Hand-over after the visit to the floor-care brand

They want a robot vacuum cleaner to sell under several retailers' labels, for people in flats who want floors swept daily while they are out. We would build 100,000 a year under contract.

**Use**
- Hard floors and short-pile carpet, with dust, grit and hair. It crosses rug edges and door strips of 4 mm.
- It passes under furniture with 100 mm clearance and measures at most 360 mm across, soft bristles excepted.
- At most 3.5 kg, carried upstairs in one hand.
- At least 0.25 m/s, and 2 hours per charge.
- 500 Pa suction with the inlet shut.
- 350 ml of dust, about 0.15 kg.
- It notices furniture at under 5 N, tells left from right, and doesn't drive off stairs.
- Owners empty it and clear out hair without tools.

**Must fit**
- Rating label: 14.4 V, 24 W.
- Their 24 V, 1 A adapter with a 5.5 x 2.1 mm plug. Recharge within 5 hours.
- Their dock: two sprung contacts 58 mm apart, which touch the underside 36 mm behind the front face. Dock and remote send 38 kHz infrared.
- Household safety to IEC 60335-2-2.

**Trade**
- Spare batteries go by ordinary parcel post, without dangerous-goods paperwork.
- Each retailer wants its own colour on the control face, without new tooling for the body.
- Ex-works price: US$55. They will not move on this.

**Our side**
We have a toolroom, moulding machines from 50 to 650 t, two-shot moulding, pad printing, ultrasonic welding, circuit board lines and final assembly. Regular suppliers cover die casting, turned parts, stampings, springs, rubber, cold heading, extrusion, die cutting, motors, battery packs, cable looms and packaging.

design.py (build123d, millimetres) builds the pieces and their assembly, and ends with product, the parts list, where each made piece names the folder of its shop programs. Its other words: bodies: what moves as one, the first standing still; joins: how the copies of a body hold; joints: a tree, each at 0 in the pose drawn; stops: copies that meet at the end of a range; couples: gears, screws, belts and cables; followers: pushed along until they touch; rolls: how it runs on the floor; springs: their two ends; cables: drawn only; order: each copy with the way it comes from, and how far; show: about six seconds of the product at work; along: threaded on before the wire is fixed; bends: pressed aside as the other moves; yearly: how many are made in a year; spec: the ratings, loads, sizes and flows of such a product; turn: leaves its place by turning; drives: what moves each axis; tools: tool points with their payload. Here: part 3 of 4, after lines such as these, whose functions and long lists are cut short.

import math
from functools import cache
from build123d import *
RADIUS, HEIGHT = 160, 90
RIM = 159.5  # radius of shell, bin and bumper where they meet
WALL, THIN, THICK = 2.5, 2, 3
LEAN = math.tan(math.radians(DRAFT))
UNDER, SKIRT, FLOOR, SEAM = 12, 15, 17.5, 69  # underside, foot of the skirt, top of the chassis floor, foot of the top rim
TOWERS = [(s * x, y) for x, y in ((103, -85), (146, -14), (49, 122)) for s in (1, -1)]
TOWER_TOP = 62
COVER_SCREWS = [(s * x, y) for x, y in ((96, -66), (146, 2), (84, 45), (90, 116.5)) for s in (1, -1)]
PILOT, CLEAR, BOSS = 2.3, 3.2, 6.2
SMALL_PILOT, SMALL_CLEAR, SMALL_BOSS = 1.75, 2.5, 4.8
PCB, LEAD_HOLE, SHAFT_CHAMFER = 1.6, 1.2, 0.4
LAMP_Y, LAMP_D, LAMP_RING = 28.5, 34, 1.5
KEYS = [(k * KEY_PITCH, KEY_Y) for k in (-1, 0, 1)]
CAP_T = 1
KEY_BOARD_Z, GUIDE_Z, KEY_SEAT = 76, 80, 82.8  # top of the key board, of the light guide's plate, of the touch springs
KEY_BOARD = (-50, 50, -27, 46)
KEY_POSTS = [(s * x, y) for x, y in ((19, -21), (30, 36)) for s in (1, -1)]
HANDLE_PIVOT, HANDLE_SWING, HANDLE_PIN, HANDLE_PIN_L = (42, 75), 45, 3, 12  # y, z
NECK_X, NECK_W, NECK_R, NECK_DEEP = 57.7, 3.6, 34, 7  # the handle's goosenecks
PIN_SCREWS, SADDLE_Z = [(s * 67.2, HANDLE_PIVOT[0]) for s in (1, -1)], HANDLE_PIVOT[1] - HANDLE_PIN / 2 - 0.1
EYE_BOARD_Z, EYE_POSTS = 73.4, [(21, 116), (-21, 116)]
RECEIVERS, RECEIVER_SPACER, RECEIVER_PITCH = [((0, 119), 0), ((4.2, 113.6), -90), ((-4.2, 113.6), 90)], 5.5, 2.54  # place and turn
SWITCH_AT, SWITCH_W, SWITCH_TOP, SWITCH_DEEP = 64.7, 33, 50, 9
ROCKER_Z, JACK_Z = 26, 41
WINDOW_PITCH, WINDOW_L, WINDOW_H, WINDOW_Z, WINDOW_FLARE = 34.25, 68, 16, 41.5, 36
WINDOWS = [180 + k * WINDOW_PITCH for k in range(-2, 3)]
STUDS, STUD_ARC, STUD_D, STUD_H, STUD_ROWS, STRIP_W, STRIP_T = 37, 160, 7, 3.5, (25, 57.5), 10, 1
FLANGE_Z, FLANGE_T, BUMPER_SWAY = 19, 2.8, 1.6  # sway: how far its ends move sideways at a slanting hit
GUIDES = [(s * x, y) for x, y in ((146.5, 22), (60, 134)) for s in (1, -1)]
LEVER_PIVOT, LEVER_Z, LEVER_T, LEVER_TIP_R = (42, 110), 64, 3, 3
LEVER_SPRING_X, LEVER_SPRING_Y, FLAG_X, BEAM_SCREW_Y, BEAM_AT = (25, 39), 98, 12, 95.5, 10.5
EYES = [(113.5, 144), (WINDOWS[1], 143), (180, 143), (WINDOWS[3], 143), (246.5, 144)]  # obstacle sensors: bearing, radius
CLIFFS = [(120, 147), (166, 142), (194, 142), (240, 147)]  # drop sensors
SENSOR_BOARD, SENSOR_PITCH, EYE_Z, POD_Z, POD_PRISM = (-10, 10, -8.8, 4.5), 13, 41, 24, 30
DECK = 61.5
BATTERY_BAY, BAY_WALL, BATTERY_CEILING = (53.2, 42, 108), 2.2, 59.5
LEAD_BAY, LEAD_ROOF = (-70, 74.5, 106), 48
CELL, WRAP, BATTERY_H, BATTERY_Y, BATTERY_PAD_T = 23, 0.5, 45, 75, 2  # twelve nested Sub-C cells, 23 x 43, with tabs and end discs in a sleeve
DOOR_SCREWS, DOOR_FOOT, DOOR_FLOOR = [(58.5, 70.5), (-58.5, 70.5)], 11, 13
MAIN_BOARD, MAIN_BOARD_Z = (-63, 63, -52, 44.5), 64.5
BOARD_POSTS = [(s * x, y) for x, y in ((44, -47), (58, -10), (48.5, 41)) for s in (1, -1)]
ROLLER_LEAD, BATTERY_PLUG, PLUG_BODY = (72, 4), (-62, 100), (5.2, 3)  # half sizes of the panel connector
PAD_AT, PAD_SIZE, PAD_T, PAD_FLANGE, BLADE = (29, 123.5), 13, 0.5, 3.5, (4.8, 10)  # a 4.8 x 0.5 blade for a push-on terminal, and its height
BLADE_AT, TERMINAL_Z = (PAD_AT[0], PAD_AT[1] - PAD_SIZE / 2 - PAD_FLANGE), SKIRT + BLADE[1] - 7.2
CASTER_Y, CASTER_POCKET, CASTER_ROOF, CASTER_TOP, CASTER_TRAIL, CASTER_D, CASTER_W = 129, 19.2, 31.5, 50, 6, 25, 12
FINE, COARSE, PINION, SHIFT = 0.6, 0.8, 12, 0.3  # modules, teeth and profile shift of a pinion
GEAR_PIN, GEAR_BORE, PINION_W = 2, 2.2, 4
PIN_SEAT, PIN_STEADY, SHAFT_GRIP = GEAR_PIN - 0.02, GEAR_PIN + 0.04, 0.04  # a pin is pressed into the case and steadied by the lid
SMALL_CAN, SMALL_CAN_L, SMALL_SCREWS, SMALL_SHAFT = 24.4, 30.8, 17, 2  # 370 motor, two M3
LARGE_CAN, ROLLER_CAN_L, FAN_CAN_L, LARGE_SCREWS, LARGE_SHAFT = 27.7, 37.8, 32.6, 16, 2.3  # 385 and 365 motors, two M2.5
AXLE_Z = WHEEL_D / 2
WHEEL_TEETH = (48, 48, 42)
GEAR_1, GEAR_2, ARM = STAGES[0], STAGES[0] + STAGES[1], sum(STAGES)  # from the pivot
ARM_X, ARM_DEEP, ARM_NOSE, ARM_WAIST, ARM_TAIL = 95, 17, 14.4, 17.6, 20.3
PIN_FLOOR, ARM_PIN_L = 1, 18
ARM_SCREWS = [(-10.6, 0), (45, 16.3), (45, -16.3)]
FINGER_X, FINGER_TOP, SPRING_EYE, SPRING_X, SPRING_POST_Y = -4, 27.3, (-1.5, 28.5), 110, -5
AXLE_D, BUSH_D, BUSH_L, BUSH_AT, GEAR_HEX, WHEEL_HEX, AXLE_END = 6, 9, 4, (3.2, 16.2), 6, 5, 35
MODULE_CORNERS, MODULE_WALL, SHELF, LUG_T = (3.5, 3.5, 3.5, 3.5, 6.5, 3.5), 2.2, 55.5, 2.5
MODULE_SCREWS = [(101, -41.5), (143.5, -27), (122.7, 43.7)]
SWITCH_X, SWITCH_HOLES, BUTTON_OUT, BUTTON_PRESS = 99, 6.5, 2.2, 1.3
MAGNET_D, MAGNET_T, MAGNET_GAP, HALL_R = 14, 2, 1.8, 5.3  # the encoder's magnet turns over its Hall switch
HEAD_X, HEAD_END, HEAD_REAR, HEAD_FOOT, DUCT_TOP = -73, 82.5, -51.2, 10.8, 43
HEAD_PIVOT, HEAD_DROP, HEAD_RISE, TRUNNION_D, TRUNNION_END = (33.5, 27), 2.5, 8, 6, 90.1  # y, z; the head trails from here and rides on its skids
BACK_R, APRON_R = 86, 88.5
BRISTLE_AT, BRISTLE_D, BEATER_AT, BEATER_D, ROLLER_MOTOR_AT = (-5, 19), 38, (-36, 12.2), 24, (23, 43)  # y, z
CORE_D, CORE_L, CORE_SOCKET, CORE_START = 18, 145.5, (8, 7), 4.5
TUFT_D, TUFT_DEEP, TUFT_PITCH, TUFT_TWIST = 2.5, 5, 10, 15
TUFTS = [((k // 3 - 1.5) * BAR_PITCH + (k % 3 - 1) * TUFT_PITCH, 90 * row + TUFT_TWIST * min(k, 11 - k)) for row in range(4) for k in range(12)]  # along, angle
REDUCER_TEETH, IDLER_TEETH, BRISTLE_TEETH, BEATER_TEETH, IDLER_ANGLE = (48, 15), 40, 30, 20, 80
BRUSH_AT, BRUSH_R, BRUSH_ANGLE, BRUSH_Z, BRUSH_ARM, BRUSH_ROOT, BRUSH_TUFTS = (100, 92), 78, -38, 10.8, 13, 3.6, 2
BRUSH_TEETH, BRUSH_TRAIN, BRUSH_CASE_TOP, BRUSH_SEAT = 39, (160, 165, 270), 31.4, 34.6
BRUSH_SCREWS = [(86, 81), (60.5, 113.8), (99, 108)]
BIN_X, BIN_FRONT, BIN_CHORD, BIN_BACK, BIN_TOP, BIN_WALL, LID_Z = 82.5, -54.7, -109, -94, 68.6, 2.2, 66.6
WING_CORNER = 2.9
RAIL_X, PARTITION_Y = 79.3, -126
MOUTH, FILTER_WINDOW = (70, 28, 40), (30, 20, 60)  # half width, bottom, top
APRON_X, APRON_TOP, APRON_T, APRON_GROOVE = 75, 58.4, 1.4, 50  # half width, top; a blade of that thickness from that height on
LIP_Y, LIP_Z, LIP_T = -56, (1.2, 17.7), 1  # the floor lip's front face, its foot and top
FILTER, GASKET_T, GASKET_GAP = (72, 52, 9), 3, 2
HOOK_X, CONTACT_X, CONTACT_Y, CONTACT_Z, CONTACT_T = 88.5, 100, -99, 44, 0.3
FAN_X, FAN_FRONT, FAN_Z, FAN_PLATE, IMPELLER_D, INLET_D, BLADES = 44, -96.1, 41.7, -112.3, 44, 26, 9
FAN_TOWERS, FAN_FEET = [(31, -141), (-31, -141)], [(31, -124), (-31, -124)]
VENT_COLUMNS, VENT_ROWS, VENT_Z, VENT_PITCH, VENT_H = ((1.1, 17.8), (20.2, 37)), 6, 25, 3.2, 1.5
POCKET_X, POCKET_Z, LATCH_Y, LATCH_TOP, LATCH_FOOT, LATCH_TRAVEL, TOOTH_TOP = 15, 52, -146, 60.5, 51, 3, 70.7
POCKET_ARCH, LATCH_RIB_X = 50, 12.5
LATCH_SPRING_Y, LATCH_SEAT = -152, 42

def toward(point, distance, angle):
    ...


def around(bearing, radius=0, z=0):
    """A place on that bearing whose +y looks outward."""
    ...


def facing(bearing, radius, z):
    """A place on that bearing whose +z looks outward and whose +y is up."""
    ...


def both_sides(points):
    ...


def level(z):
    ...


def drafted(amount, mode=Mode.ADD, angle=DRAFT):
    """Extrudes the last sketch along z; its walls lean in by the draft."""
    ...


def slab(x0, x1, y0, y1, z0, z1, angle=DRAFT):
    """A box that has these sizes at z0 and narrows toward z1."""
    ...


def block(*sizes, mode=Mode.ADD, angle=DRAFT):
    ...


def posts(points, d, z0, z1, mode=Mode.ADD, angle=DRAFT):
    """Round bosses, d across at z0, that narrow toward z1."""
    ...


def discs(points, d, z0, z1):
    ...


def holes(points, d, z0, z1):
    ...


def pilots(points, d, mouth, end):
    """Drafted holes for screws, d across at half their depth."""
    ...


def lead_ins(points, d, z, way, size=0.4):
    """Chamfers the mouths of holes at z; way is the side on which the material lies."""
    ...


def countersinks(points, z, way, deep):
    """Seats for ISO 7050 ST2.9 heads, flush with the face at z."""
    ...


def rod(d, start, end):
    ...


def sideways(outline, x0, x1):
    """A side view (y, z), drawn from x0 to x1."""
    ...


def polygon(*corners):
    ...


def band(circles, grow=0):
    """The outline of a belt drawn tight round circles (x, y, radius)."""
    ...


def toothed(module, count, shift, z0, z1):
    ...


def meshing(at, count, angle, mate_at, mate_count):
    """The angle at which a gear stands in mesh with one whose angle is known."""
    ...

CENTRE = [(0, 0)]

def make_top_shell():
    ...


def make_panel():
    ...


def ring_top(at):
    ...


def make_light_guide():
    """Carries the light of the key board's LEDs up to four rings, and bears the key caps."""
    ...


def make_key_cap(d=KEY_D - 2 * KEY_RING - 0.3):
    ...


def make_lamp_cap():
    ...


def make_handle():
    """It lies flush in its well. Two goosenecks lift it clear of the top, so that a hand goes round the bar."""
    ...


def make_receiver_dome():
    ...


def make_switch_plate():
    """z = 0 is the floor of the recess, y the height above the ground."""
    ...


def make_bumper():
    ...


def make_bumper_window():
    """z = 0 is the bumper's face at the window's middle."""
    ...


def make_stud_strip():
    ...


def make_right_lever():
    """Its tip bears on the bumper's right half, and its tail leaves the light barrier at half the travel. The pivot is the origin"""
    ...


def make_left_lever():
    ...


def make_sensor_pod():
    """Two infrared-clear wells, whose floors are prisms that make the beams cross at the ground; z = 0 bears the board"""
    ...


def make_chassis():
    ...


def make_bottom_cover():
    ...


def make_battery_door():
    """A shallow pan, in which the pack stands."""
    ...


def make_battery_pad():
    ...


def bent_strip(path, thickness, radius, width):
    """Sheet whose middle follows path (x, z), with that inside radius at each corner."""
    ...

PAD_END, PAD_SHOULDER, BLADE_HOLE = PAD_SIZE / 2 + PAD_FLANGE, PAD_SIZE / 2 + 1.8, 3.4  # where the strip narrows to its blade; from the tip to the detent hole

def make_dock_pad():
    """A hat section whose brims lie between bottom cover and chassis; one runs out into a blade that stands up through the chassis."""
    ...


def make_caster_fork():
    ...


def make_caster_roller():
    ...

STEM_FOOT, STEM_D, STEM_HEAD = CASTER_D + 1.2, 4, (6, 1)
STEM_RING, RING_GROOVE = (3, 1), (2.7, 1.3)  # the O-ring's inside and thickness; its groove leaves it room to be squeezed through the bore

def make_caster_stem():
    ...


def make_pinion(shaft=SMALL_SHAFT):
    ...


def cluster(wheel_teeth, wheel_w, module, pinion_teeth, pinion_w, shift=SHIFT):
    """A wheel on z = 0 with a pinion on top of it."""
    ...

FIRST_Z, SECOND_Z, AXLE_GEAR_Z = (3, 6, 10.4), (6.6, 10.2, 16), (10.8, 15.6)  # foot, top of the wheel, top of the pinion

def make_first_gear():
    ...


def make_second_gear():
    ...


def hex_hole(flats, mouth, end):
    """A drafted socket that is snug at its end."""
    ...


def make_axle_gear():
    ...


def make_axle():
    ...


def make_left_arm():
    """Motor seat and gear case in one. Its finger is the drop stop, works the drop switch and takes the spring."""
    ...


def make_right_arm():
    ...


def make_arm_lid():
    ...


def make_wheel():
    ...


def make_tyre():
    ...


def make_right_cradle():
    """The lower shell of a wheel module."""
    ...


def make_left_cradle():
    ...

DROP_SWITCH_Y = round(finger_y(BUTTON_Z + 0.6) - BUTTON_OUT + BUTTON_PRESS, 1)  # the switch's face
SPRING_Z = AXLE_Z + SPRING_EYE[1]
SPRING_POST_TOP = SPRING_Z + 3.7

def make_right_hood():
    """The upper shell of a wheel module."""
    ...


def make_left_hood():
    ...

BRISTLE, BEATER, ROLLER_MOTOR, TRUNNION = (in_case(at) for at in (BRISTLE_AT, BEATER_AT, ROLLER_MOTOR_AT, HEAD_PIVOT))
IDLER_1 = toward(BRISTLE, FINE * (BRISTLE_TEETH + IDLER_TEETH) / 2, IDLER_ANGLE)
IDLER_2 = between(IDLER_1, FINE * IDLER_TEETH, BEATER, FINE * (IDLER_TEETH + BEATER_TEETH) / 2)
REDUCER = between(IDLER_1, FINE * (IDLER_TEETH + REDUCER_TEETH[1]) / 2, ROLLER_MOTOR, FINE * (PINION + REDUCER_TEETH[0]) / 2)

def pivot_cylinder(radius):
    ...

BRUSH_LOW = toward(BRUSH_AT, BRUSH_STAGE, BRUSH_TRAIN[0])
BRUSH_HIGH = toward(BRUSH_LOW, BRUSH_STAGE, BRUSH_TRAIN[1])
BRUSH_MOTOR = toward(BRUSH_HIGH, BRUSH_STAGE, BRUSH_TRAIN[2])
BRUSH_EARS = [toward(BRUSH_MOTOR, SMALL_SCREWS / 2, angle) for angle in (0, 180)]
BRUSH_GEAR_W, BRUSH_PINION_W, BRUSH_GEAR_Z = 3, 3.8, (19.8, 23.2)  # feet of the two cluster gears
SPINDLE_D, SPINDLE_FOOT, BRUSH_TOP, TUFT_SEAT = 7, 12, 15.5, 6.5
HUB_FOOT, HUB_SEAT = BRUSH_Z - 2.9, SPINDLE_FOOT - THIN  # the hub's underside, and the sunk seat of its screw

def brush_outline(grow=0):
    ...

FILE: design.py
def make_brush_lid():
    top, high = BRUSH_CASE_TOP + THIN, BRUSH_GEAR_W + BRUSH_PINION_W
    with BuildPart() as lid:
        with BuildSketch(level(BRUSH_CASE_TOP)):
            add(brush_outline())
        extrude(amount=THIN)
        for at, foot in zip((BRUSH_LOW, BRUSH_HIGH), BRUSH_GEAR_Z):
            posts([at], 5.2, BRUSH_CASE_TOP, foot + high + 0.15)
        holes([BRUSH_LOW, BRUSH_HIGH], PIN_STEADY, FLOOR, BRUSH_CASE_TOP + 0.4)
        discs([BRUSH_AT], 7.6, BRUSH_CASE_TOP - 2.2, BRUSH_CASE_TOP)
        holes([BRUSH_AT], 4.2, FLOOR, BRUSH_CASE_TOP + 0.8)
        holes([BRUSH_MOTOR], 6.3, BRUSH_CASE_TOP, top)
        holes(BRUSH_EARS, 3.3, BRUSH_CASE_TOP, top)
        discs(BRUSH_SCREWS, BOSS, top, BRUSH_SEAT)
        holes(BRUSH_SCREWS, CLEAR, BRUSH_CASE_TOP, BRUSH_SEAT)
    return lid.part


def make_brush_gear():
    return cluster(BRUSH_TEETH, BRUSH_GEAR_W, FINE, PINION, BRUSH_PINION_W)


def make_brush_spindle():
    foot, top = FLOOR + THIN + 0.15, BRUSH_GEAR_Z[0] + 3.2
    with BuildPart() as spindle:
        toothed(FINE, BRUSH_TEETH, -SHIFT, foot, top)
        discs(CENTRE, SPINDLE_D, BRUSH_TOP + 0.5, foot)
        posts(CENTRE, SPINDLE_D, BRUSH_TOP + 0.5, BRUSH_TOP, angle=30)
        with BuildSketch(level(SPINDLE_FOOT)):
            RegularPolygon(WHEEL_HEX / 2, 6, major_radius=False)
        extrude(amount=BRUSH_TOP - SPINDLE_FOOT)
        posts(CENTRE, 5.6, top, BRUSH_CASE_TOP - 2.4)
        discs(CENTRE, 4, top, BRUSH_CASE_TOP + 0.4)
        pilots(CENTRE, SMALL_PILOT, SPINDLE_FOOT, FLOOR + 3)
        pilots(CENTRE, SMALL_PILOT, BRUSH_CASE_TOP + 0.4, FLOOR + 4.5)
    return spindle.part


def make_brush_hub():
    """A shallow dome, half sunk in the bottom cover, with its screw's head sunk in it."""
    with BuildPart() as hub:
        posts(CENTRE, 22, BRUSH_Z, BRUSH_Z + 1.2, angle=5)
        posts(CENTRE, 22, BRUSH_Z, HUB_FOOT, angle=60)
        posts(CENTRE, 19, BRUSH_Z + 1.2, BRUSH_Z - 0.6, Mode.SUBTRACT, 55)
        posts(CENTRE, 9, HUB_SEAT, BRUSH_TOP)
        with PolarLocations(0, BRUSH_TUFTS):
            add(rod(5.7, (TUFT_SEAT - 3, 0, BRUSH_Z), (BRUSH_ARM, 0, BRUSH_Z)))
            add(rod(BRUSH_ROOT + 0.08, (TUFT_SEAT, 0, BRUSH_Z), (BRUSH_ARM, 0, BRUSH_Z)), mode=Mode.SUBTRACT)
        hex_hole(WHEEL_HEX + 0.02, BRUSH_TOP, SPINDLE_FOOT)
        holes(CENTRE, SMALL_CLEAR, HUB_FOOT, BRUSH_TOP)
        holes(CENTRE, 5, HUB_FOOT, HUB_SEAT)
    return hub.part


# ================================================================ bin and fan unit
NICHE_X = FAN_X + 0.4


def fan_niche():
    return slab(-NICHE_X, NICHE_X, -2 * RADIUS, BIN_BACK, BIN_TOP, SKIRT)


def bin_outline(inset=0):
    side = BIN_X - inset
    with BuildSketch() as outline:
        Circle(RIM - inset)
        half = [(side, BIN_FRONT - inset), (side, BIN_CHORD - inset), (RADIUS, BIN_CHORD - inset), (RADIUS, -RADIUS - 1)]
        if inset:
            half += [(NICHE_X + inset, -RADIUS - 1), (NICHE_X + inset, BIN_BACK + inset)]
        Polygon(*((-x, y) for x, y in half), *half[::-1], align=None, mode=Mode.INTERSECT)
        fillet([v for v in outline.vertices() if abs(v.X) > CONTACT_X], 0.8)
    return outline.sketch


@cache
def bin_room():
    with BuildPart() as room:
        with BuildSketch(level(BIN_TOP)):
            add(bin_outline(BIN_WALL))
        drafted(UNDER + BIN_WALL - BIN_TOP)
    return room.part


def bin_wall_y(face, z, way):
    """Where a drafted wall of the bin stands at that height."""
    return face + way * (BIN_TOP - z) * LEAN


FILTER_Z = UNDER + BIN_WALL + FILTER[1] / 2 + 0.1
FILTER_Y = bin_wall_y(BIN_BACK + BIN_WALL, FILTER_Z, 1) + GASKET_GAP  # its clean face
HOOK_Z, CLIP_Z, CLIP_W = LID_Z - 13, LID_Z - 1.5, 7
LEAD_Y, LEAD_Z = -132, LID_Z - 4  # notches for the fan's leads


def apron_y(z, behind=0):
    return HEAD_PIVOT[0] - math.sqrt((APRON_R + behind) ** 2 - (z - HEAD_PIVOT[1]) ** 2)


def apron_groove():
    """The side view of the room behind the apron's blade, drafted upward."""
    blade = [(apron_y(z, APRON_T), z) for z in (APRON_GROOVE, APRON_TOP)]
    return [(BIN_FRONT, BIN_TOP), (bin_wall_y(BIN_FRONT, APRON_GROOVE, 1), APRON_GROOVE), *blade]


def bin_apron():
    """The polished, hollow face round the mouth, on which the duct seal slides"""
    rear, front = BIN_FRONT - 1.5, apron_y(APRON_TOP) + 1
    with BuildPart() as apron:
        add(sideways(polygon((rear, UNDER), (rear, BIN_TOP), *apron_groove(), (front, APRON_TOP), (front, UNDER)), -RADIUS, RADIUS))
        with BuildSketch(level(UNDER)):
            with Locations((0, rear)):
                Trapezoid(2 * APRON_X, front - rear, 89, align=(Align.CENTER, Align.MIN))
        extrude(amount=BIN_TOP - UNDER, mode=Mode.INTERSECT)
        add(pivot_cylinder(APRON_R), mode=Mode.SUBTRACT)
    return apron.part

@cache
def make_bin():
    floor, rail = UNDER + BIN_WALL, FLOOR + 0.2
    with BuildPart() as tub:
        with BuildSketch(level(BIN_TOP)):
            add(bin_outline())
        drafted(UNDER - BIN_TOP)
        add(bin_apron())
        with BuildPart():  # lips that close the seams to the skirt
            posts(CENTRE, 2 * RIM, BIN_TOP, UNDER)
            block(-RADIUS, RADIUS, BIN_CHORD - 2, BIN_CHORD + 0.75, SKIRT + 0.3, BIN_TOP, mode=Mode.INTERSECT)
            block(-113.5, 113.5, -RADIUS, 0, UNDER, SEAM, mode=Mode.SUBTRACT)
        add([bin_room(), fan_niche()], mode=Mode.SUBTRACT)
        with BuildSketch(level(UNDER)):  # the shelf under the fan unit stands back
            with Locations((0, BIN_BACK)):
                Rectangle(2 * (NICHE_X - (BIN_TOP - SKIRT) * LEAN), 100, align=(Align.CENTER, Align.MAX))
            Circle(RIM - 9, mode=Mode.SUBTRACT)
        extrude(amount=SKIRT - UNDER, mode=Mode.SUBTRACT)
        foot = NICHE_X - (BIN_TOP - SKIRT) * LEAN
        with BuildSketch(Plane.XZ.offset(-BIN_BACK)):  # the wings' lower corners are rounded beside it
            with Locations((0, UNDER)):
                Rectangle(2 * (foot + WING_CORNER), WING_CORNER, align=(Align.CENTER, Align.MIN))
            with Locations(*both_sides([(foot + WING_CORNER, UNDER + WING_CORNER)])):
                Circle(WING_CORNER, mode=Mode.SUBTRACT)
        add(extrude(amount=RADIUS, mode=Mode.PRIVATE) - rod(2 * (RIM - 9), (0, 0, 0), (0, 0, SEAM)), mode=Mode.SUBTRACT)
        # from here on: the floor lip's slot, rails, partitions and filter guides
        slot_x, slot_rear = APRON_X + 0.4, LIP_Y - LIP_T - 0.4
        block(-RAIL_X + 1, RAIL_X - 1, slot_rear - 1.6, BIN_FRONT - 1.5, floor, rail + BIN_WALL)
        block(-slot_x, slot_x, slot_rear, LIP_Y, UNDER, LIP_Z[1], mode=Mode.SUBTRACT)
        block(-slot_x - 0.4, slot_x + 0.4, slot_rear - 0.4, LIP_Y + 0.4, UNDER, UNDER + 0.5, mode=Mode.SUBTRACT, angle=45)
        for side in (1, -1):
            block(side * (RAIL_X - BIN_WALL), side * (BIN_X - 1), BIN_CHORD - 2, BIN_FRONT - 1, floor, rail + BIN_WALL)
            block(side * RAIL_X, side * (BIN_X + 2), BIN_CHORD - 0.6, 0, UNDER, rail, mode=Mode.SUBTRACT)
            block(side * (FAN_X + 1.5), side * (BIN_X - 0.3), PARTITION_Y - 2.4, PARTITION_Y, floor, LID_Z)
            block(side * (BIN_X - 2.8), side * (BIN_X - 0.3), PARTITION_Y - 2.4, BIN_CHORD - 0.8, floor, LID_Z)
            guide, lip = FILTER[0] / 2 + 0.2, FILTER_Y + FILTER[2] + 0.6
            block(side * guide, side * (guide + 2), BIN_BACK + 1, lip + 2, floor, FILTER_Z)
            block(side * (guide - 2.5), side * (guide + 2), lip, lip + 2, floor, FILTER_Z)
        with BuildSketch(level(LID_Z)):  # rebate for the lid
            add(bin_outline(1.1))
        extrude(amount=5, mode=Mode.SUBTRACT)
        add(bin_windows() + bin_notches(), mode=Mode.SUBTRACT)
        apron = tub.faces().filter_by(GeomType.CYLINDER).sort_by(Axis.Y)[-1]
        fillet(apron.edges().filter_by(Axis.X).sort_by(Axis.Z)[:-1], 0.5)  # the seal rides over these edges
        countersinks(FAN_FEET, UNDER, 1, SKIRT - UNDER)
    return tub.part


def bin_windows():
    """The mouth, the way from the filter to the fan, and two eyes for the lid's hooks."""
    mouth = slab(-MOUTH[0], MOUTH[0], BIN_FRONT - 4, 0, *MOUTH[1:], 0)
    outlet = slab(-FILTER_WINDOW[0], FILTER_WINDOW[0], -2 * RADIUS, BIN_BACK + 4, *FILTER_WINDOW[1:], 0)
    return [mouth, outlet, *(slab(side * (HOOK_X - 3.3), side * (HOOK_X + 3.3), BIN_CHORD - 3, BIN_CHORD + 1, HOOK_Z - 3.5, HOOK_Z, 0) for side in (1, -1))]


def bin_notches():
    clips = [slab(side * (CONTACT_X - CLIP_W / 2 - 0.3), side * (CONTACT_X + CLIP_W / 2 + 0.3), BIN_CHORD - 3, BIN_CHORD + 1, BIN_TOP, CLIP_Z) for side in (1, -1)]
    return clips + [slab(side * (FAN_X - 0.5), side * (FAN_X + 4), LEAD_Y - 1.5, LEAD_Y + 1.5, BIN_TOP, LEAD_Z) for side in (1, -1)]


def make_bin_lid():
    """Two hooks snap into the bin's shoulders; their 45 degree barbs let go at a pull of 10 N"""
    wall = BIN_CHORD - BIN_WALL - 0.3
    with BuildPart() as lid:
        with BuildSketch(level(LID_Z)):
            add(bin_outline(1.3))
        extrude(amount=BIN_TOP - LID_Z)
        lip = FILTER_Y + FILTER[2] + 0.1
        block(-25, 25, lip, lip + 1.5, LID_Z, LID_Z - 3, angle=5)  # holds the filter's top against its gasket
        block(-20, 20, BIN_FRONT - 24, BIN_FRONT - 5, LID_Z, LID_Z - 8, angle=3)
        for side in (1, -1):
            block(side * 1, side * 18.3, BIN_FRONT - 22.3, BIN_FRONT - 6.7, BIN_TOP, LID_Z - 6.2, mode=Mode.SUBTRACT, angle=3)  # two wells make a pinch grip
            block(side * (HOOK_X - 3), side * (HOOK_X + 3), wall - 1.5, wall + 0.1, LID_Z, HOOK_Z - 3)
            with BuildSketch(Plane.YZ.offset(side * HOOK_X)):
                Polygon((wall - 0.5, HOOK_Z - 3), (wall, HOOK_Z - 3), (wall + 0.75, HOOK_Z - 1.2), (wall + 0.75, HOOK_Z - 0.7), (wall - 0.5, HOOK_Z + 0.55), align=None)
            extrude(amount=2.8, both=True)
    return lid.part


def make_inlet_lip():
    """Hangs from a slot in the bin to just over the floor, and stops the grit that passes the rollers."""
    with BuildPart() as lip:
        with BuildSketch():
            RectangleRounded(2 * APRON_X, LIP_Z[1] - LIP_Z[0], 1.5)
        extrude(amount=LIP_T)
    return lip.part


def make_gasket():
    with BuildPart() as gasket:
        with BuildSketch():
            RectangleRounded(FILTER[0] - 2, FILTER[1] - 2, 2)
            RectangleRounded(2 * FILTER_WINDOW[0] + 1, FILTER_WINDOW[2] - FILTER_WINDOW[1] + 1, 1, mode=Mode.SUBTRACT)
        extrude(amount=GASKET_T)
    return gasket.part


def make_filter_frame():
    """z = 0 is the clean face"""
    w, h, deep = FILTER
    with BuildPart() as frame:
        block(-w / 2, w / 2, -h / 2, h / 2, deep, 0)
        block(THIN - w / 2, w / 2 - THIN, THIN - h / 2, h / 2 - THIN, deep, 1.5, mode=Mode.SUBTRACT)
        with GridLocations(w / 2 - 5, 0, 2, 1):
            block(4 - w / 4, w / 4 - 4, 6 - h / 2, h / 2 - 6, 1.5, 0, mode=Mode.SUBTRACT, angle=0)
    return frame.part


def make_prefilter():
    with BuildPart() as mesh:
        with BuildSketch():
            RectangleRounded(FILTER[0] - 0.6, FILTER[1] - 0.6, 1)
        extrude(amount=0.3)
    return mesh.part


def fan_outline(inset=0):
    with BuildSketch() as outline:
        Circle(RIM - inset)
        with Locations((0, FAN_FRONT - inset)):
            Rectangle(2 * (FAN_X - inset), 100, align=(Align.CENTER, Align.MAX), mode=Mode.INTERSECT)
        fillet(outline.vertices(), 1)
    return outline.sketch


@cache
def fan_room():
    with BuildPart() as room:
        with BuildSketch(level(LID_Z)):
            add(fan_outline(THIN))
        drafted(SKIRT + THIN - LID_Z)
    return room.part


def fan_notches():
    return [slab(side * (FAN_X - 3), side * (FAN_X + 1), LEAD_Y - 1.5, LEAD_Y + 1.5, LID_Z, LEAD_Z) for side in (1, -1)]


FAN_TOWER_TOP = LID_Z - 9


@cache
def make_fan_housing():
    floor = SKIRT + THIN
    with BuildPart() as housing:
        with BuildSketch(level(LID_Z)):
            add(fan_outline())
        drafted(SKIRT - LID_Z)
        with BuildSketch(Plane.XZ.offset(RIM - 2)):  # the little grip at the foot
            with Locations((0, SKIRT + 2.2)):
                SlotOverall(14, 4)
        extrude(amount=3.6, taper=12)
        add(fan_room(), mode=Mode.SUBTRACT)
        with BuildSketch(Plane.XZ.offset(RIM - 15)):
            for side in (1, -1):
                for x0, x1 in VENT_COLUMNS:
                    with Locations(*((side * (x0 + x1) / 2, VENT_Z + k * VENT_PITCH) for k in range(VENT_ROWS))):
                        Rectangle(x1 - x0, VENT_H)
            with Locations((0, POCKET_Z)):
                Rectangle(2 * POCKET_X, 20, align=(Align.CENTER, Align.MIN))
        extrude(amount=20, mode=Mode.SUBTRACT)
        # from here on: inlet, ribs behind the volute, the latch's guides and spring seat, bosses
        add(rod(INLET_D, (0, FAN_FRONT + 1, FAN_Z), (0, FAN_FRONT - 5, FAN_Z)), mode=Mode.SUBTRACT)
        add(fan_notches(), mode=Mode.SUBTRACT)
        for side in (1, -1):
            block(side * (FAN_X - 4.5), side * (FAN_X - 0.8), FAN_PLATE - 2.2, FAN_PLATE, floor, LID_Z - 6)
            block(side * (VENT_COLUMNS[0][1] + 0.2), side * (VENT_COLUMNS[1][0] + 0.4), 2.2 - RIM, LATCH_Y + 2.2, floor, LID_Z)
            block(side * POCKET_X, side * (VENT_COLUMNS[1][0] + 0.4), LATCH_Y - 0.25, LATCH_Y + 2.2, floor, LID_Z)
            block(side * POCKET_X, side * (VENT_COLUMNS[0][1] + 1), LATCH_Y - 5, LATCH_Y + 1, floor, LATCH_FOOT - LATCH_TRAVEL)
        posts([(0, LATCH_SPRING_Y)], 6.6, floor, LATCH_SEAT)
        posts([(0, LATCH_SPRING_Y)], 3.6, LATCH_SEAT, LATCH_SEAT + 2.5)
        posts([(0, LATCH_SPRING_Y)], 3.4, SKIRT, LATCH_SEAT - 1.5, Mode.SUBTRACT)
        posts(FAN_TOWERS, 10.6, floor, FAN_TOWER_TOP)
        posts(FAN_TOWERS, 7.2, SKIRT, FAN_TOWER_TOP - WALL, Mode.SUBTRACT)
        holes(FAN_TOWERS, CLEAR, SKIRT, LID_Z)
        posts(FAN_FEET, BOSS, floor, SKIRT + 9)
        pilots(FAN_FEET, PILOT, SKIRT, SKIRT + 9)
    return housing.part


def lid_arch():
    """The top of the latch pocket."""
    z = LID_Z - math.sqrt(POCKET_ARCH**2 - POCKET_X**2)
    return rod(2 * POCKET_ARCH, (0, -RADIUS, z), (0, LATCH_Y - 3.2, z))


def make_fan_lid():
    with BuildPart() as lid:
        with BuildSketch(level(LID_Z)):
            add(fan_outline())
            with Locations((0, LATCH_Y - 3.2)):
                Rectangle(21, 20, align=(Align.CENTER, Align.MAX), mode=Mode.SUBTRACT)
            with Locations((0, LATCH_Y + 0.3)):
                Rectangle(12.6, 5, align=(Align.CENTER, Align.MAX), mode=Mode.SUBTRACT)
        extrude(amount=BIN_TOP - LID_Z)
        chamfer(lid.edges().group_by(Axis.Z)[0].filter_by(GeomType.CIRCLE).filter_by(lambda e: e.radius > FAN_X), 0.4)
        add(lid_arch(), mode=Mode.SUBTRACT)
        posts(FAN_TOWERS, BOSS + 0.2, LID_Z, FAN_TOWER_TOP)
        pilots(FAN_TOWERS, PILOT, FAN_TOWER_TOP, LID_Z)
        for side in (1, -1):  # these locate the lid
            block(side * (FAN_X - 3.6), side * (FAN_X - 2.2), LEAD_Y + 3, FAN_PLATE - 4, LID_Z, LID_Z - 2, angle=3)
    return lid.part


LATCH_X, LATCH_ROOF, BUTTON_FOOT = VENT_COLUMNS[0][1] + 0.3, LATCH_TOP - THIN, POCKET_Z + LATCH_TRAVEL + 0.2


def make_latch():
    """A finger presses its button down, and its tooth leaves the catch under the top shell."""
    with BuildPart() as latch:
        with BuildSketch(level(LATCH_FOOT)):
            Circle(RIM - THIN - 0.45)
            with Locations((0, LATCH_Y)):
                Rectangle(2 * LATCH_X, 20, align=(Align.CENTER, Align.MAX), mode=Mode.INTERSECT)
        drafted(LID_Z - LATCH_FOOT)
        block(-POCKET_X - 0.3, POCKET_X + 0.3, -RADIUS, LATCH_Y - 3, LID_Z, LATCH_TOP, mode=Mode.SUBTRACT)
        block(1 - POCKET_X, POCKET_X - 1, LATCH_SPRING_Y - 2.9, LATCH_SPRING_Y + 3.6, LATCH_FOOT, LATCH_ROOF, mode=Mode.SUBTRACT)
        posts([(0, LATCH_SPRING_Y)], 3.6, LATCH_ROOF, LATCH_ROOF - 2.5)
        with BuildPart() as button:  # flush with the wall
            posts(CENTRE, 2 * RIM - 0.2, BUTTON_FOOT, LATCH_TOP)
            fillet(button.edges().sort_by(Axis.Z)[-1], 1.5)
            block(0.4 - POCKET_X, POCKET_X - 0.4, -RADIUS, LATCH_SPRING_Y - 3.6, BUTTON_FOOT, LATCH_TOP, mode=Mode.INTERSECT)
        for side in (1, -1):
            block(side * LATCH_RIB_X - 0.7, side * LATCH_RIB_X + 0.7, LATCH_Y - 5, LATCH_Y - 2.5, LATCH_TOP, LID_Z - 0.3)
        block(-6, 6, LATCH_Y - 2.95, LATCH_Y - 0.2, LID_Z, TOOTH_TOP)
        chamfer(latch.edges().group_by(Axis.Z)[-1].sort_by(Axis.Y)[-1], 2)
    return latch.part


# The volute's and the impeller's own frame: the origin on the motor's face, z forward, y down.
VOLUTE_DEEP = FAN_FRONT - THIN - (LID_Z - SKIRT - THIN) * LEAN - 0.1 - FAN_PLATE
IMPELLER_Z, FAN_EARS = 4.6, [(0, LARGE_SCREWS / 2), (0, -LARGE_SCREWS / 2)]


def make_volute():
    """The fan motor's plate. Two scrolls take half of the impeller's rim each, and widen to a window beside the motor"""
    half, r, swell = FAN_X - THIN - 0.7, IMPELLER_D / 2 + 1.1, 15
    with BuildPart() as volute:
        block(-half, half, FAN_Z - LID_Z + 0.1, FAN_Z - SKIRT - THIN, 0, THIN, angle=0)
        with BuildSketch(level(THIN)):
            SlotCenterToCenter(2 * swell, 2 * r + 3)
            SlotCenterToCenter(2 * swell, 2 * r, mode=Mode.SUBTRACT)
        drafted(VOLUTE_DEEP - THIN, angle=1.2)
        with BuildSketch(level(THIN)):  # tongues
            with PolarLocations(0, 2):
                add(band([(*toward((0, 0), r + 1, 50), 1), (*toward((swell, 0), r + 0.3, 70), 1)]))
        drafted(VOLUTE_DEEP - THIN, angle=1.2)
        with BuildSketch():
            SlotCenterToCenter(2 * swell, 2 * r - 1.6)
            Circle(r + 1, mode=Mode.SUBTRACT)
            Rectangle(2 * FAN_X, 30, mode=Mode.INTERSECT)
            Circle(5.05)
            with Locations(*FAN_EARS):
                Circle(1.4)
        extrude(amount=THIN, mode=Mode.SUBTRACT)
    return volute.part


def make_impeller():
    """Backward-curved blades on a disc"""
    r = IMPELLER_D / 2
    with BuildPart() as impeller:
        posts(CENTRE, IMPELLER_D, 0, 1.4, angle=3)
        with BuildSketch(level(1.4)):
            with PolarLocations(0, BLADES):
                SlotArc(Edge.make_three_point_arc((INLET_D / 2 - 3, 0), toward((0, 0), r - 6, -22), toward((0, 0), r - 1.2, -50)), 1.5)
        drafted(VOLUTE_DEEP - IMPELLER_Z - 2, angle=1.5)
        posts(CENTRE, 7, 1.4, 6.4, angle=8)
        holes(CENTRE, LARGE_SHAFT - SHAFT_GRIP, 0, 7)
        lead_ins(CENTRE, LARGE_SHAFT - SHAFT_GRIP, 0, 1, 0.3)
    return impeller.part


CLIP_IN, CLIP_HOLE = BIN_WALL / 2 - 0.12 + CONTACT_T / 2, -9.5  # the legs are drawn closer than the wall is thick
CLIP_PATH = [(-CLIP_IN, -12), (-CLIP_IN, 0), (CLIP_IN, 0), (CLIP_IN, -12)]
CLIP_Y = bin_wall_y(BIN_CHORD - BIN_WALL / 2, CLIP_Z, -1)
NOSE = CONTACT_Y - (bin_wall_y(BIN_CHORD, CLIP_Z - 6, -1) + CONTACT_T) + 0.35
LEAF_PATH = [(-4.5, 0), (NOSE - 3.5, 0), (NOSE - 3.5, CLIP_Z - CONTACT_Z - 10), (NOSE, CLIP_Z - CONTACT_Z - 6), (NOSE - 2.5, CLIP_Z - CONTACT_Z - 3)]


def make_bin_contact():
    """Clips over the bin's shoulder"""
    with BuildPart() as clip:
        add(bent_strip(CLIP_PATH, CONTACT_T, 2 * CONTACT_T, CLIP_W))
        add(rod(LEAD_HOLE, (0, 0, CLIP_HOLE), (-5, 0, CLIP_HOLE)), mode=Mode.SUBTRACT)
    return clip.part


def make_bay_contact():
    """A leaf on the chassis that presses on the bin's clip"""
    with BuildPart() as leaf:
        add(bent_strip(LEAF_PATH, CONTACT_T, 2 * CONTACT_T, CLIP_W))
        holes(CENTRE, CLEAR, -1, 1)
    return leaf.part


# ================================================================ circuit boards, bare
def board_outline(sizes, mounts, d):
    x0, x1, y0, y1 = sizes
    with BuildSketch() as outline:
        with Locations(((x0 + x1) / 2, (y0 + y1) / 2)):
            RectangleRounded(x1 - x0, y1 - y0, 1.5)
        with Locations(*mounts):
            Circle(d / 2, mode=Mode.SUBTRACT)
    return outline.sketch


def bare_board(outline):
    with BuildPart() as board:
        extrude(outline, amount=PCB, dir=(0, 0, 1))
    return board.part


RECEIVER_BOARD = (-25, 25, 102, 129.5)
RECEIVER_PINS = [[toward(at, k * RECEIVER_PITCH, turn) for k in (1, 0, -1)] for at, turn in RECEIVERS]
TERMINALS = both_sides([(9, 0)])


def make_main_board():
    return bare_board(board_outline(MAIN_BOARD, BOARD_POSTS, SMALL_CLEAR))


def make_key_board():
    return bare_board(board_outline(KEY_BOARD, KEY_POSTS, SMALL_CLEAR))


def make_receiver_board():
    with BuildSketch() as outline:
        add(board_outline(RECEIVER_BOARD, EYE_POSTS, SMALL_CLEAR))
        with Locations(*(at for pins in RECEIVER_PINS for at in pins)):
            Circle(0.45, mode=Mode.SUBTRACT)
    return bare_board(outline.sketch)


def make_cliff_board():
    return bare_board(board_outline(SENSOR_BOARD, CENTRE, SMALL_CLEAR))


def make_obstacle_board():
    with BuildSketch() as outline:
        add(board_outline(SENSOR_BOARD, CENTRE, SMALL_CLEAR))
        with Locations((0, SENSOR_BOARD[3])):
            RectangleRounded(1.8, 3.2, 0.5, mode=Mode.SUBTRACT)
    return bare_board(outline.sketch)


def make_encoder_board():
    with BuildSketch() as outline:
        add(band([(0, 0, SMALL_CAN / 2), *((x, 20.5, 1.5) for x in (-6, 6))]))
        Circle(2, mode=Mode.SUBTRACT)
        with Locations(*TERMINALS):
            Circle(0.7, mode=Mode.SUBTRACT)
    return bare_board(outline.sketch)


# ================================================================ bought parts
def cross_recess(top, size):
    for angle in (0, 90):
        add(Rot(0, 0, angle) * slab(-size / 2, size / 2, -size / 9, size / 9, top, top - size / 3, 8), mode=Mode.SUBTRACT)


def pan_screw(d, length, head, high, point=0.0, washer=0):
    with BuildPart() as screw:
        discs(CENTRE, head, 0, high)
        fillet(screw.edges().sort_by(Axis.Z)[-1], high * 0.42)
        if washer:
            discs(CENTRE, washer, 0, 0.7)
        discs(CENTRE, d, point - length, 0)
        if point:
            posts(CENTRE, d, point - length, -length, angle=26)
        cross_recess(high, d)
    return screw.part


def tapping(d, length, washer=0):
    return pan_screw(d, length, round(1.9 * d, 1), round(0.83 * d, 1), 0.8 * d, washer)


def countersunk(length):
    """ISO 7050 ST2.9"""
    with BuildPart() as screw:
        discs(CENTRE, 5.5, -0.3, 0)
        posts(CENTRE, 5.5, -0.3, -1.6, angle=45)
        discs(CENTRE, 2.9, 2 - length, -1)
        posts(CENTRE, 2.9, 2 - length, -length, angle=30)
        cross_recess(0, 2.9)
    return screw.part


def dowel(d, length):
    with BuildPart() as pin:
        discs(CENTRE, d, 0, length)
        chamfer(pin.edges().filter_by(GeomType.CIRCLE), d / 10)
    return pin.part


def sleeve(outside, inside, length):
    with BuildPart() as tube:
        discs(CENTRE, outside, 0, length)
        holes(CENTRE, inside, 0, length)
    return tube.part


def o_ring(inside, thick):
    with BuildPart() as ring:
        Torus((inside + thick) / 2, thick / 2)
    return ring.part


def motor_can(d, length, boss, shaft, screws, thread):
    """The face is z = 0, and the two tapped holes lie on x."""
    with BuildPart() as can:
        discs(CENTRE, d, -length, 0)
        fillet(can.edges().filter_by(GeomType.CIRCLE), 0.8)
        discs(CENTRE, boss, 0, 1.5)
        discs(CENTRE, boss, -length - 2, -length)
        discs([(y, x) for x, y in TERMINALS], 1.3, -length - 4.6, -length)
        holes(CENTRE, shaft + 0.06, -length - 2, 2)
        holes(both_sides([(screws / 2, 0)]), thread, -3.5, 0)
    return can.part


def motor_shaft(d, rear, front):
    with BuildPart() as shaft:
        discs(CENTRE, d, -rear, front)
        chamfer(shaft.edges().filter_by(GeomType.CIRCLE), 0.2)
    return shaft.part


BATTERY_ROW, BATTERY_END = CELL * math.sin(math.radians(60)), 2.25 * CELL + WRAP


def battery_pack():
    """104.5 x 64 x 45. Thermistor, fuse and cut-out lie in the hollow at its left end."""
    rows = [(BATTERY_ROW * row, 0.25 if row == 0 else -0.25) for row in (-1, 0, 1)]
    with BuildPart() as pack:
        with BuildSketch():
            add(band([((k + shift) * CELL, y, CELL / 2 + WRAP) for y, shift in rows for k in (-1.5, 1.5)]))
        extrude(amount=BATTERY_H)
        fillet(pack.edges().filter_by(Axis.Z, reverse=True), 1)
    return pack.part


def snap_wings(half, barb, root):
    with BuildSketch(Plane.XZ) as wings:
        for side in (1, -1):
            Polygon((side * (half - 0.5), barb), (side * (half + 0.55), barb), (side * (half - 0.1), root), (side * (half - 0.5), root), align=None)
    extrude(wings.sketch, amount=2, both=True)


def battery_socket():
    """Snaps into the lead bay's roof from below; z = 0 is the roof's underside."""
    x, y = PLUG_BODY
    with BuildPart() as housing:
        block(-x, x, -y, y, -9, WALL + 4, angle=0)
        block(-x - 1.2, x + 1.2, -y, y, -1.2, 0, angle=0)
        snap_wings(x, WALL + 0.1, WALL + 4)
        block(0.7 - x, x - 0.7, 0.9 - y, y - 0.9, -9, -2, mode=Mode.SUBTRACT, angle=0)
        block(-1.6, 1.6, -y, 0, -7, -4.5, mode=Mode.SUBTRACT, angle=0)  # the eye for the plug's catch
    return housing.part


def battery_plug():
    x, y = PLUG_BODY
    with BuildPart() as plug:
        block(0.75 - x, x - 0.75, 0.95 - y, y - 0.95, -9, -2, angle=0)
        block(-x, x, -y, y, -17, -9, angle=0)
        add(sideways(polygon((1 - y, -6.95), (0.4 - y, -6.95), (1 - y, -4.8)), -1.4, 1.4))
    return plug.part


def push_on_terminal():
    """An insulated receptacle, with its mouth on z = 0; its dimple snaps into the blade's hole."""
    dimple = SKIRT - PAD_T / 2 + BLADE[1] - BLADE_HOLE - TERMINAL_Z
    with BuildPart() as terminal:
        block(-3.3, 3.3, -1.6, 1.6, 0, 9, angle=0)
        discs(CENTRE, 3.2, 9, 15)
        block(-BLADE[0] / 2 - 0.05, BLADE[0] / 2 + 0.05, -PAD_T / 2, PAD_T / 2, 0, 7, mode=Mode.SUBTRACT, angle=0)
        add(Solid.make_cone(0.55, 0.35, 0.35, Plane((0, PAD_T / 2, dimple), z_dir=(0, -1, 0))))
    return terminal.part


def receiver_module():
    """Stands on the board at z = 0, on its spacer, and looks along +y."""
    top = RECEIVER_SPACER + 6.95
    with BuildPart() as module:
        block(-3.5, 3.5, -1.5, 1.5, 0, RECEIVER_SPACER, angle=0)
        block(-2.5, 2.5, -1.4, 1.4, RECEIVER_SPACER, top, angle=0)
        with Locations((0, 1.4, top - 2.5)):
            Sphere(2)
        discs([(k * RECEIVER_PITCH, 0) for k in (-1, 0, 1)], 0.8, -PCB - 1, 0)
    return module.part


def rocker_switch():
    with BuildPart() as switch:
        block(-10.5, 10.5, -7.5, 7.5, 0, 2, angle=0)
        block(-9.5, 9.5, -6.35, 6.35, -11, 0, angle=0)
        with GridLocations(7, 0, 2, 1):
            block(-0.4, 0.4, -2.4, 2.4, -17, -11, angle=0)
        with BuildSketch(Plane.XZ):
            Polygon((-8.3, 2), (8.3, 2), (8.3, 2.4), (0, 3.1), (-8.3, 5), align=None)
        extrude(amount=5, both=True)
        snap_wings(9.5, -1.7, -7)
    return switch.part


def power_jack():
    """For a 5.5 x 2.1 barrel plug."""
    with BuildPart() as jack:
        block(-5.5, 5.5, -4.5, 4.5, -13, 0, angle=0)
        block(-6.5, 6.5, -5.2, 5.2, 0, 0.8, angle=0)
        snap_wings(5.5, -1.7, -7)
        holes(CENTRE, 6.3, -9, 1)
        discs(CENTRE, 2, -9, -0.8)
        with GridLocations(6, 0, 2, 1):
            block(-0.25, 0.25, -1.2, 1.2, -17, -13, angle=0)
    return jack.part


def microswitch():
    """Lies on z = 0; its button looks along +y from y = 0."""
    with BuildPart() as switch:
        block(-6.4, 6.4, -6.5, 0, 0, 5.8, angle=0)
        holes(both_sides([(SWITCH_HOLES / 2, -5)]), 2.05, 0, 6)
        block(-1.55, 1.55, -3.4, 0, 2.2, 3.6, mode=Mode.SUBTRACT, angle=0)
        with GridLocations(10, 0, 2, 1):
            block(-0.45, 0.45, -10, -6.5, 2.7, 3.1, angle=0)
    return switch.part


def microswitch_button():
    with BuildPart() as button:
        block(-1.5, 1.5, -1.2, BUTTON_OUT, 2.3, 3.5, angle=0)
    return button.part


def light_barrier():
    """Stands on z = 0, with its screw on the origin, its slot open to +y and its beam at BEAM_AT."""
    with BuildPart() as barrier:
        block(-3, 3, 3, BEAM_AT + 2.5, 0, 7.2, angle=0)
        block(-4, 4, 6.5, BEAM_AT + 3, 0.6, 5.6, mode=Mode.SUBTRACT, angle=0)
        block(-3, 3, -3, 3, LEVER_Z + 1 - DECK, 5, angle=0)
        holes(CENTRE, SMALL_CLEAR, 0, 6)
    return barrier.part


def roller_tuft():
    with BuildPart() as tuft:
        discs(CENTRE, TUFT_D + 0.1, CORE_D / 2 - TUFT_DEEP, CORE_D / 2 + 0.2)
        with BuildSketch(level(CORE_D / 2 + 0.2)):
            Circle(TUFT_D / 2)
        with BuildSketch(level(BRISTLE_D / 2 - 0.1)):
            Ellipse(TUFT_PITCH / 2 - 0.1, 1.3)
        loft()
    return tuft.part


def side_tuft():
    with BuildPart() as tuft:
        add(rod(BRUSH_ROOT, (TUFT_SEAT, 0, 0), (BRUSH_ARM + 1, 0, 0)))
        for row, count in ((-1, 4), (0, 5), (1, 4)):
            for k in range(count):
                across = k - (count - 1) / 2
                tip = toward((0, 0), BRUSH_R - 0.5, 4.6 * across)
                add(rod(0.5, (BRUSH_ARM + 0.5, 0.7 * across, 0.7 * row), (*tip, 1.7 - BRUSH_Z + 1.3 * row)))
    return tuft.part


def pleat_pack():
    w, h, folds = FILTER[0] - 2 * THIN - 0.3, FILTER[1] - 2 * THIN - 0.3, 28
    zigzag = [(w * (k / folds - 0.5), 6.2 * (k % 2)) for k in range(folds + 1)]
    with BuildPart() as pack:
        with BuildSketch(Plane.XZ):
            Polygon(*zigzag, *((x, z + 1.1) for x, z in zigzag[::-1]), align=None)
        extrude(amount=h / 2, both=True)
    return pack.part


# ================================================================ places
FLIP = Rot(180, 0, 0)
SIDES = {"left": -1, "right": 1}
ARMS = [Plane((side * ARM_X, ARM, AXLE_Z), (0, -1, 0), (side, 0, 0)).location for side in SIDES.values()]
AXLES = [arm * Pos(ARM, 0) for arm in ARMS]
ENCODERS = [arm * Pos(0, 0, -SMALL_CAN_L - 2) * turn for arm, turn in zip(ARMS, (Rot(0, 180, 0), FLIP))]
CASE = Plane((HEAD_X, 0, 0), (0, -1, 0), (-1, 0, 0)).location
VOLUTE = Plane((0, FAN_PLATE, FAN_Z), (1, 0, 0), (0, 1, 0)).location
FILTER_AT = Plane((0, FILTER_Y, FILTER_Z), (-1, 0, 0), (0, 1, LEAN)).location
RECESS = facing(SWITCH_AT, RIM - SWITCH_DEEP, 0)
BRUSH_DRIVE = Pos(*BRUSH_MOTOR, BRUSH_CASE_TOP + THIN) * FLIP

SECOND_TURN = meshing((ARM, 0), WHEEL_TEETH[2], 0, (GEAR_2, 0), PINION)
FIRST_TURN = meshing((GEAR_2, 0), WHEEL_TEETH[1], SECOND_TURN, (GEAR_1, 0), PINION)
PINION_TURN = meshing((GEAR_1, 0), WHEEL_TEETH[0], FIRST_TURN, (0, 0), PINION)
IDLER_1_TURN = meshing(BRISTLE, BRISTLE_TEETH, 0, IDLER_1, IDLER_TEETH)
IDLER_2_TURN = meshing(IDLER_1, IDLER_TEETH, IDLER_1_TURN, IDLER_2, IDLER_TEETH)
BEATER_TURN = meshing(IDLER_2, IDLER_TEETH, IDLER_2_TURN, BEATER, BEATER_TEETH)
REDUCER_TURN = meshing(IDLER_1, IDLER_TEETH, IDLER_1_TURN, REDUCER, REDUCER_TEETH[1])
ROLLER_PINION_TURN = meshing(REDUCER, REDUCER_TEETH[0], REDUCER_TURN, ROLLER_MOTOR, PINION)
LOW_TURN = meshing(BRUSH_AT, BRUSH_TEETH, BRUSH_ANGLE, BRUSH_LOW, PINION)
HIGH_TURN = meshing(BRUSH_LOW, BRUSH_TEETH, LOW_TURN, BRUSH_HIGH, PINION)
BRUSH_PINION_TURN = meshing(BRUSH_HIGH, BRUSH_TEETH, HIGH_TURN, BRUSH_MOTOR, PINION)


def spot(at, z=0, turn=0):
    return Pos(*at, z) * Rot(0, 0, turn)


CORE = CASE * spot(BRISTLE, -CORE_START - CORE_L / 2)
BEATER_PLACE = CASE * spot(BEATER, -CORE_START, BEATER_TURN)
TUFT_PLACES = [CORE * spot((0, 0), z, angle) * Rot(0, 90, 0) for z, angle in TUFTS]
BRUSH_GEARS = [spot(at, foot + BRUSH_GEAR_W + BRUSH_PINION_W, turn) * FLIP for at, foot, turn in zip((BRUSH_LOW, BRUSH_HIGH), BRUSH_GEAR_Z, (LOW_TURN, HIGH_TURN))]
BRUSH_ARMS = [BRUSH_ANGLE + 360 * k / BRUSH_TUFTS for k in range(BRUSH_TUFTS)]

# Coil springs: wire, outside, active coils, free length, fitted length
WHEEL_SPRING_Y = (SPRING_POST_Y - 2.7, ARM - SPRING_EYE[0] - 0.8)  # inside its hooks: behind the post, and in the eye
WHEEL_SPRING = (0.8, 7, 38, 42, round(WHEEL_SPRING_Y[1] - WHEEL_SPRING_Y[0], 1))
WHEEL_SPRING_TENSION = 3  # newtons, wound in

LEVER_SPRING = (0.6, 4.5, 9, 17.5, LEVER_SPRING_X[1] - LEVER_SPRING_X[0])
LATCH_SPRING = (0.5, 5, 9, 20, LATCH_ROOF - LATCH_SEAT)
TOUCH_SPRING = (0.45, 7.6, 3, 10, round(KEY_SEAT - KEY_BOARD_Z, 1))


def coil(wire, outside, coils, free, fitted):
    return sleeve(outside, outside - 2 * wire, fitted)


def make_wheel_spring():
    return coil(*WHEEL_SPRING)


def make_lever_spring():
    return coil(*LEVER_SPRING)


def make_latch_spring():
    return coil(*LATCH_SPRING)


def make_touch_spring():
    return coil(*TOUCH_SPRING)


def copies(places, piece):
    return [place * piece for place in places]


def heads_up(points, z):
    return [Pos(*at, z) for at in points]


def heads_down(points, z):
    return [Pos(*at, z) * FLIP for at in points]


def in_arms(*places):
    return [arm * place for arm in ARMS for place in places]


if __name__ == "__main__":
    st29x6, st29x9, st29x13, st22x6, st22x9, flanged = tapping(2.9, 6.5), tapping(2.9, 9.5), tapping(2.9, 13), tapping(2.2, 6.5), tapping(2.2, 9.5), tapping(2.9, 6.5, 11)
    m3x5, m3x8, m25x5, flat_head = pan_screw(3, 5, 5.6, 2.4), pan_screw(3, 8, 5.6, 2.4), pan_screw(2.5, 5, 5, 2.1), countersunk(9.5)
    small_can, pinion, gasket = motor_can(SMALL_CAN, SMALL_CAN_L, 6.2, SMALL_SHAFT, SMALL_SCREWS, 3), make_pinion(), make_gasket()
    left_right = lambda x, y: [(-x, y), (x, y)]
    along_x, along_y = Rot(0, 90, 0), Rot(-90, 0, 0)
    assembly = Compound(children=[
        Location() * make_chassis(),  # Chassis-1
        Location() * make_bottom_cover(),  # Bottom cover-1
        *copies(heads_down(COVER_SCREWS, UNDER), flat_head),  # Cover screw
        *copies([spot(at, SKIRT - PAD_T / 2, -90) for at in left_right(*PAD_AT)], make_dock_pad()),  # Dock pad
        *copies(heads_up(left_right(*BLADE_AT), TERMINAL_Z), push_on_terminal()),  # Pad terminal
        Pos(0, BATTERY_Y, DOOR_FLOOR) * battery_pack(),  # Battery-1
        Pos(*BATTERY_PLUG, LEAD_ROOF) * battery_socket(),  # Battery socket-1
        Pos(*BATTERY_PLUG, LEAD_ROOF) * battery_plug(),  # Battery plug-1
        Pos(0, BATTERY_Y, BATTERY_CEILING - BATTERY_PAD_T) * make_battery_pad(),  # Battery pad-1
        Location() * make_battery_door(),  # Battery door-1
        *copies(heads_down(DOOR_SCREWS, UNDER), flat_head),  # Door screw
        Location() * make_top_shell(),  # Top shell-1
        *copies(heads_down(TOWERS, TOWER_TOP - WALL), st29x9),  # Shell screw
        Location() * make_panel(),  # Panel-1
        Location() * make_light_guide(),  # Light guide-1
        *copies([Pos(*at, ring_top(at) - CAP_T) for at in KEYS], make_key_cap()),  # Key cap
        Pos(0, LAMP_Y, ring_top((0, LAMP_Y)) - CAP_T) * make_lamp_cap(),  # Lamp cap-1
        *copies(heads_up(KEYS, KEY_BOARD_Z), make_touch_spring()),  # Touch spring
        Pos(0, 0, KEY_BOARD_Z - PCB) * make_key_board(),  # Key board-1
        *copies(heads_down(KEY_POSTS, KEY_BOARD_Z - PCB), st22x6),  # Key board screw
        Location() * make_receiver_dome(),  # Receiver dome-1
        Pos(0, 0, EYE_BOARD_Z - PCB) * make_receiver_board(),  # Receiver board-1
        *copies([spot(at, EYE_BOARD_Z, turn) for at, turn in RECEIVERS], receiver_module()),  # Receiver module
        *copies(heads_down(EYE_POSTS, EYE_BOARD_Z - PCB), st22x6),  # Receiver screw
        Location() * make_handle(),  # Handle-1
        *copies([Pos(side * NECK_X - HANDLE_PIN_L / 2, *HANDLE_PIVOT) * along_x for side in SIDES.values()], dowel(HANDLE_PIN, HANDLE_PIN_L)),  # Handle pin
        *copies(heads_down(PIN_SCREWS, SADDLE_Z), flanged),  # Handle screw
        RECESS * make_switch_plate(),  # Switch plate-1
        RECESS * Pos(0, ROCKER_Z) * rocker_switch(),  # Rocker switch-1
        RECESS * Pos(0, JACK_Z) * power_jack(),  # Power jack-1
        Pos(0, 0, MAIN_BOARD_Z) * make_main_board(),  # Main board-1
        *copies(heads_up(BOARD_POSTS, MAIN_BOARD_Z + PCB), st22x6),  # Board screw
        Location() * make_bumper(),  # Bumper-1
        *copies([facing(at, RIM, WINDOW_Z) for at in WINDOWS], make_bumper_window()),  # Bumper window
        *copies([Pos(0, 0, z) for z in STUD_ROWS], make_stud_strip()),  # Stud strip
        *copies(heads_up(GUIDES, FLANGE_Z + FLANGE_T + 0.2), flanged),  # Guide screw
        Pos(-LEVER_PIVOT[0], LEVER_PIVOT[1], LEVER_Z) * make_left_lever(),  # Left lever-1
        Pos(*LEVER_PIVOT, LEVER_Z) * make_right_lever(),  # Right lever-1
        *copies(heads_up(left_right(*LEVER_PIVOT), LEVER_Z + LEVER_T / 2 + 0.2), flanged),  # Lever screw
        *copies([Pos(side * LEVER_SPRING_X[0], LEVER_SPRING_Y, LEVER_Z) * Rot(0, side * 90, 0) for side in SIDES.values()], make_lever_spring()),  # Lever spring
        *copies(heads_up(left_right(FLAG_X, BEAM_SCREW_Y), DECK), light_barrier()),  # Light barrier
        *copies(heads_up(left_right(FLAG_X, BEAM_SCREW_Y), DECK + 5), st22x6),  # Barrier screw
        *copies([around(*at, EYE_Z) for at in EYES], make_obstacle_board()),  # Obstacle board
        *copies([around(*at, EYE_Z + PCB) for at in EYES], st22x6),  # Obstacle screw
        *copies([around(*at, POD_Z) for at in CLIFFS], make_sensor_pod()),  # Sensor pod
        *copies([around(*at, POD_Z) for at in CLIFFS], make_cliff_board()),  # Cliff board
        *copies([around(*at, POD_Z + PCB) for at in CLIFFS], st22x9),  # Cliff screw
        Pos(0, CASTER_Y) * make_caster_fork(),  # Caster fork-1
        Pos(0, CASTER_Y, STEM_FOOT) * make_caster_stem(),  # Caster stem-1
        Pos(0, CASTER_Y, CASTER_TOP + 0.75) * o_ring(*STEM_RING),  # Caster ring-1
        Pos(0, CASTER_Y - CASTER_TRAIL, CASTER_D / 2) * along_x * make_caster_roller(),  # Caster roller-1
        Pos(-9, CASTER_Y - CASTER_TRAIL, CASTER_D / 2) * along_x * dowel(3, 18),  # Caster pin-1
        Location() * make_left_cradle(),  # Left cradle-1
        Location() * make_right_cradle(),  # Right cradle-1
        Location() * make_left_hood(),  # Left hood-1
        Location() * make_right_hood(),  # Right hood-1
        *copies(heads_up(both_sides(MODULE_SCREWS), AXLE_Z + LUG_T), st29x13),  # Module screw
        ARMS[0] * make_left_arm(),  # Left arm-1
        ARMS[1] * make_right_arm(),  # Right arm-1
        *copies(ARMS, make_arm_lid()),  # Arm lid
        *copies(in_arms(*heads_up(ARM_SCREWS, ARM_DEEP + THIN)), st22x9),  # Arm screw
        *copies(in_arms(Rot(0, 0, 90)), small_can),  # Wheel motor
        *copies(ARMS, motor_shaft(SMALL_SHAFT, SMALL_CAN_L + 7.5, 6.5)),  # Wheel motor shaft
        *copies(in_arms(*heads_up([(0, SMALL_SCREWS / 2), (0, -SMALL_SCREWS / 2)], THIN)), m3x5),  # Wheel motor screw
        *copies(ENCODERS, make_encoder_board()),  # Encoder board
        *copies([at * Pos(0, 0, PCB + MAGNET_GAP) for at in ENCODERS], sleeve(MAGNET_D, SMALL_SHAFT + 0.04, MAGNET_T)),  # Encoder magnet
        *copies(in_arms(spot((0, 0), 2.5, PINION_TURN)), pinion),  # Wheel pinion
        *copies(in_arms(Pos(GEAR_1, 0, PIN_FLOOR), Pos(GEAR_2, 0, PIN_FLOOR)), dowel(GEAR_PIN, ARM_PIN_L)),  # Arm pin
        *copies(in_arms(spot((GEAR_1, 0), FIRST_Z[0], FIRST_TURN)), make_first_gear()),  # First gear
        *copies(in_arms(spot((GEAR_2, 0), SECOND_Z[0], SECOND_TURN)), make_second_gear()),  # Second gear
        *copies(AXLES, make_axle_gear()),  # Axle gear
        *copies(AXLES, make_axle()),  # Axle
        *copies(in_arms(*(Pos(ARM, 0, z) for z in BUSH_AT)), sleeve(BUSH_D, AXLE_D, BUSH_L)),  # Axle bush
        *copies(AXLES, make_wheel()),  # Wheel
        *copies(AXLES, make_tyre()),  # Tyre
        *copies([at * Pos(0, 0, AXLE_END + 2.2) for at in AXLES], m3x8),  # Wheel screw
        *copies([Pos(*at, SPRING_Z) * along_y for at in left_right(SPRING_X, WHEEL_SPRING_Y[0])], make_wheel_spring()),  # Wheel spring
        *copies(heads_up(left_right(SPRING_X, SPRING_POST_Y), SPRING_POST_TOP), tapping(2.9, 6.5, 8)),  # Spring screw
        *copies(heads_up(left_right(SWITCH_X, DROP_SWITCH_Y), SHELF), microswitch()),  # Drop switch
        *copies(heads_up(left_right(SWITCH_X, DROP_SWITCH_Y), SHELF), microswitch_button()),  # Drop switch button
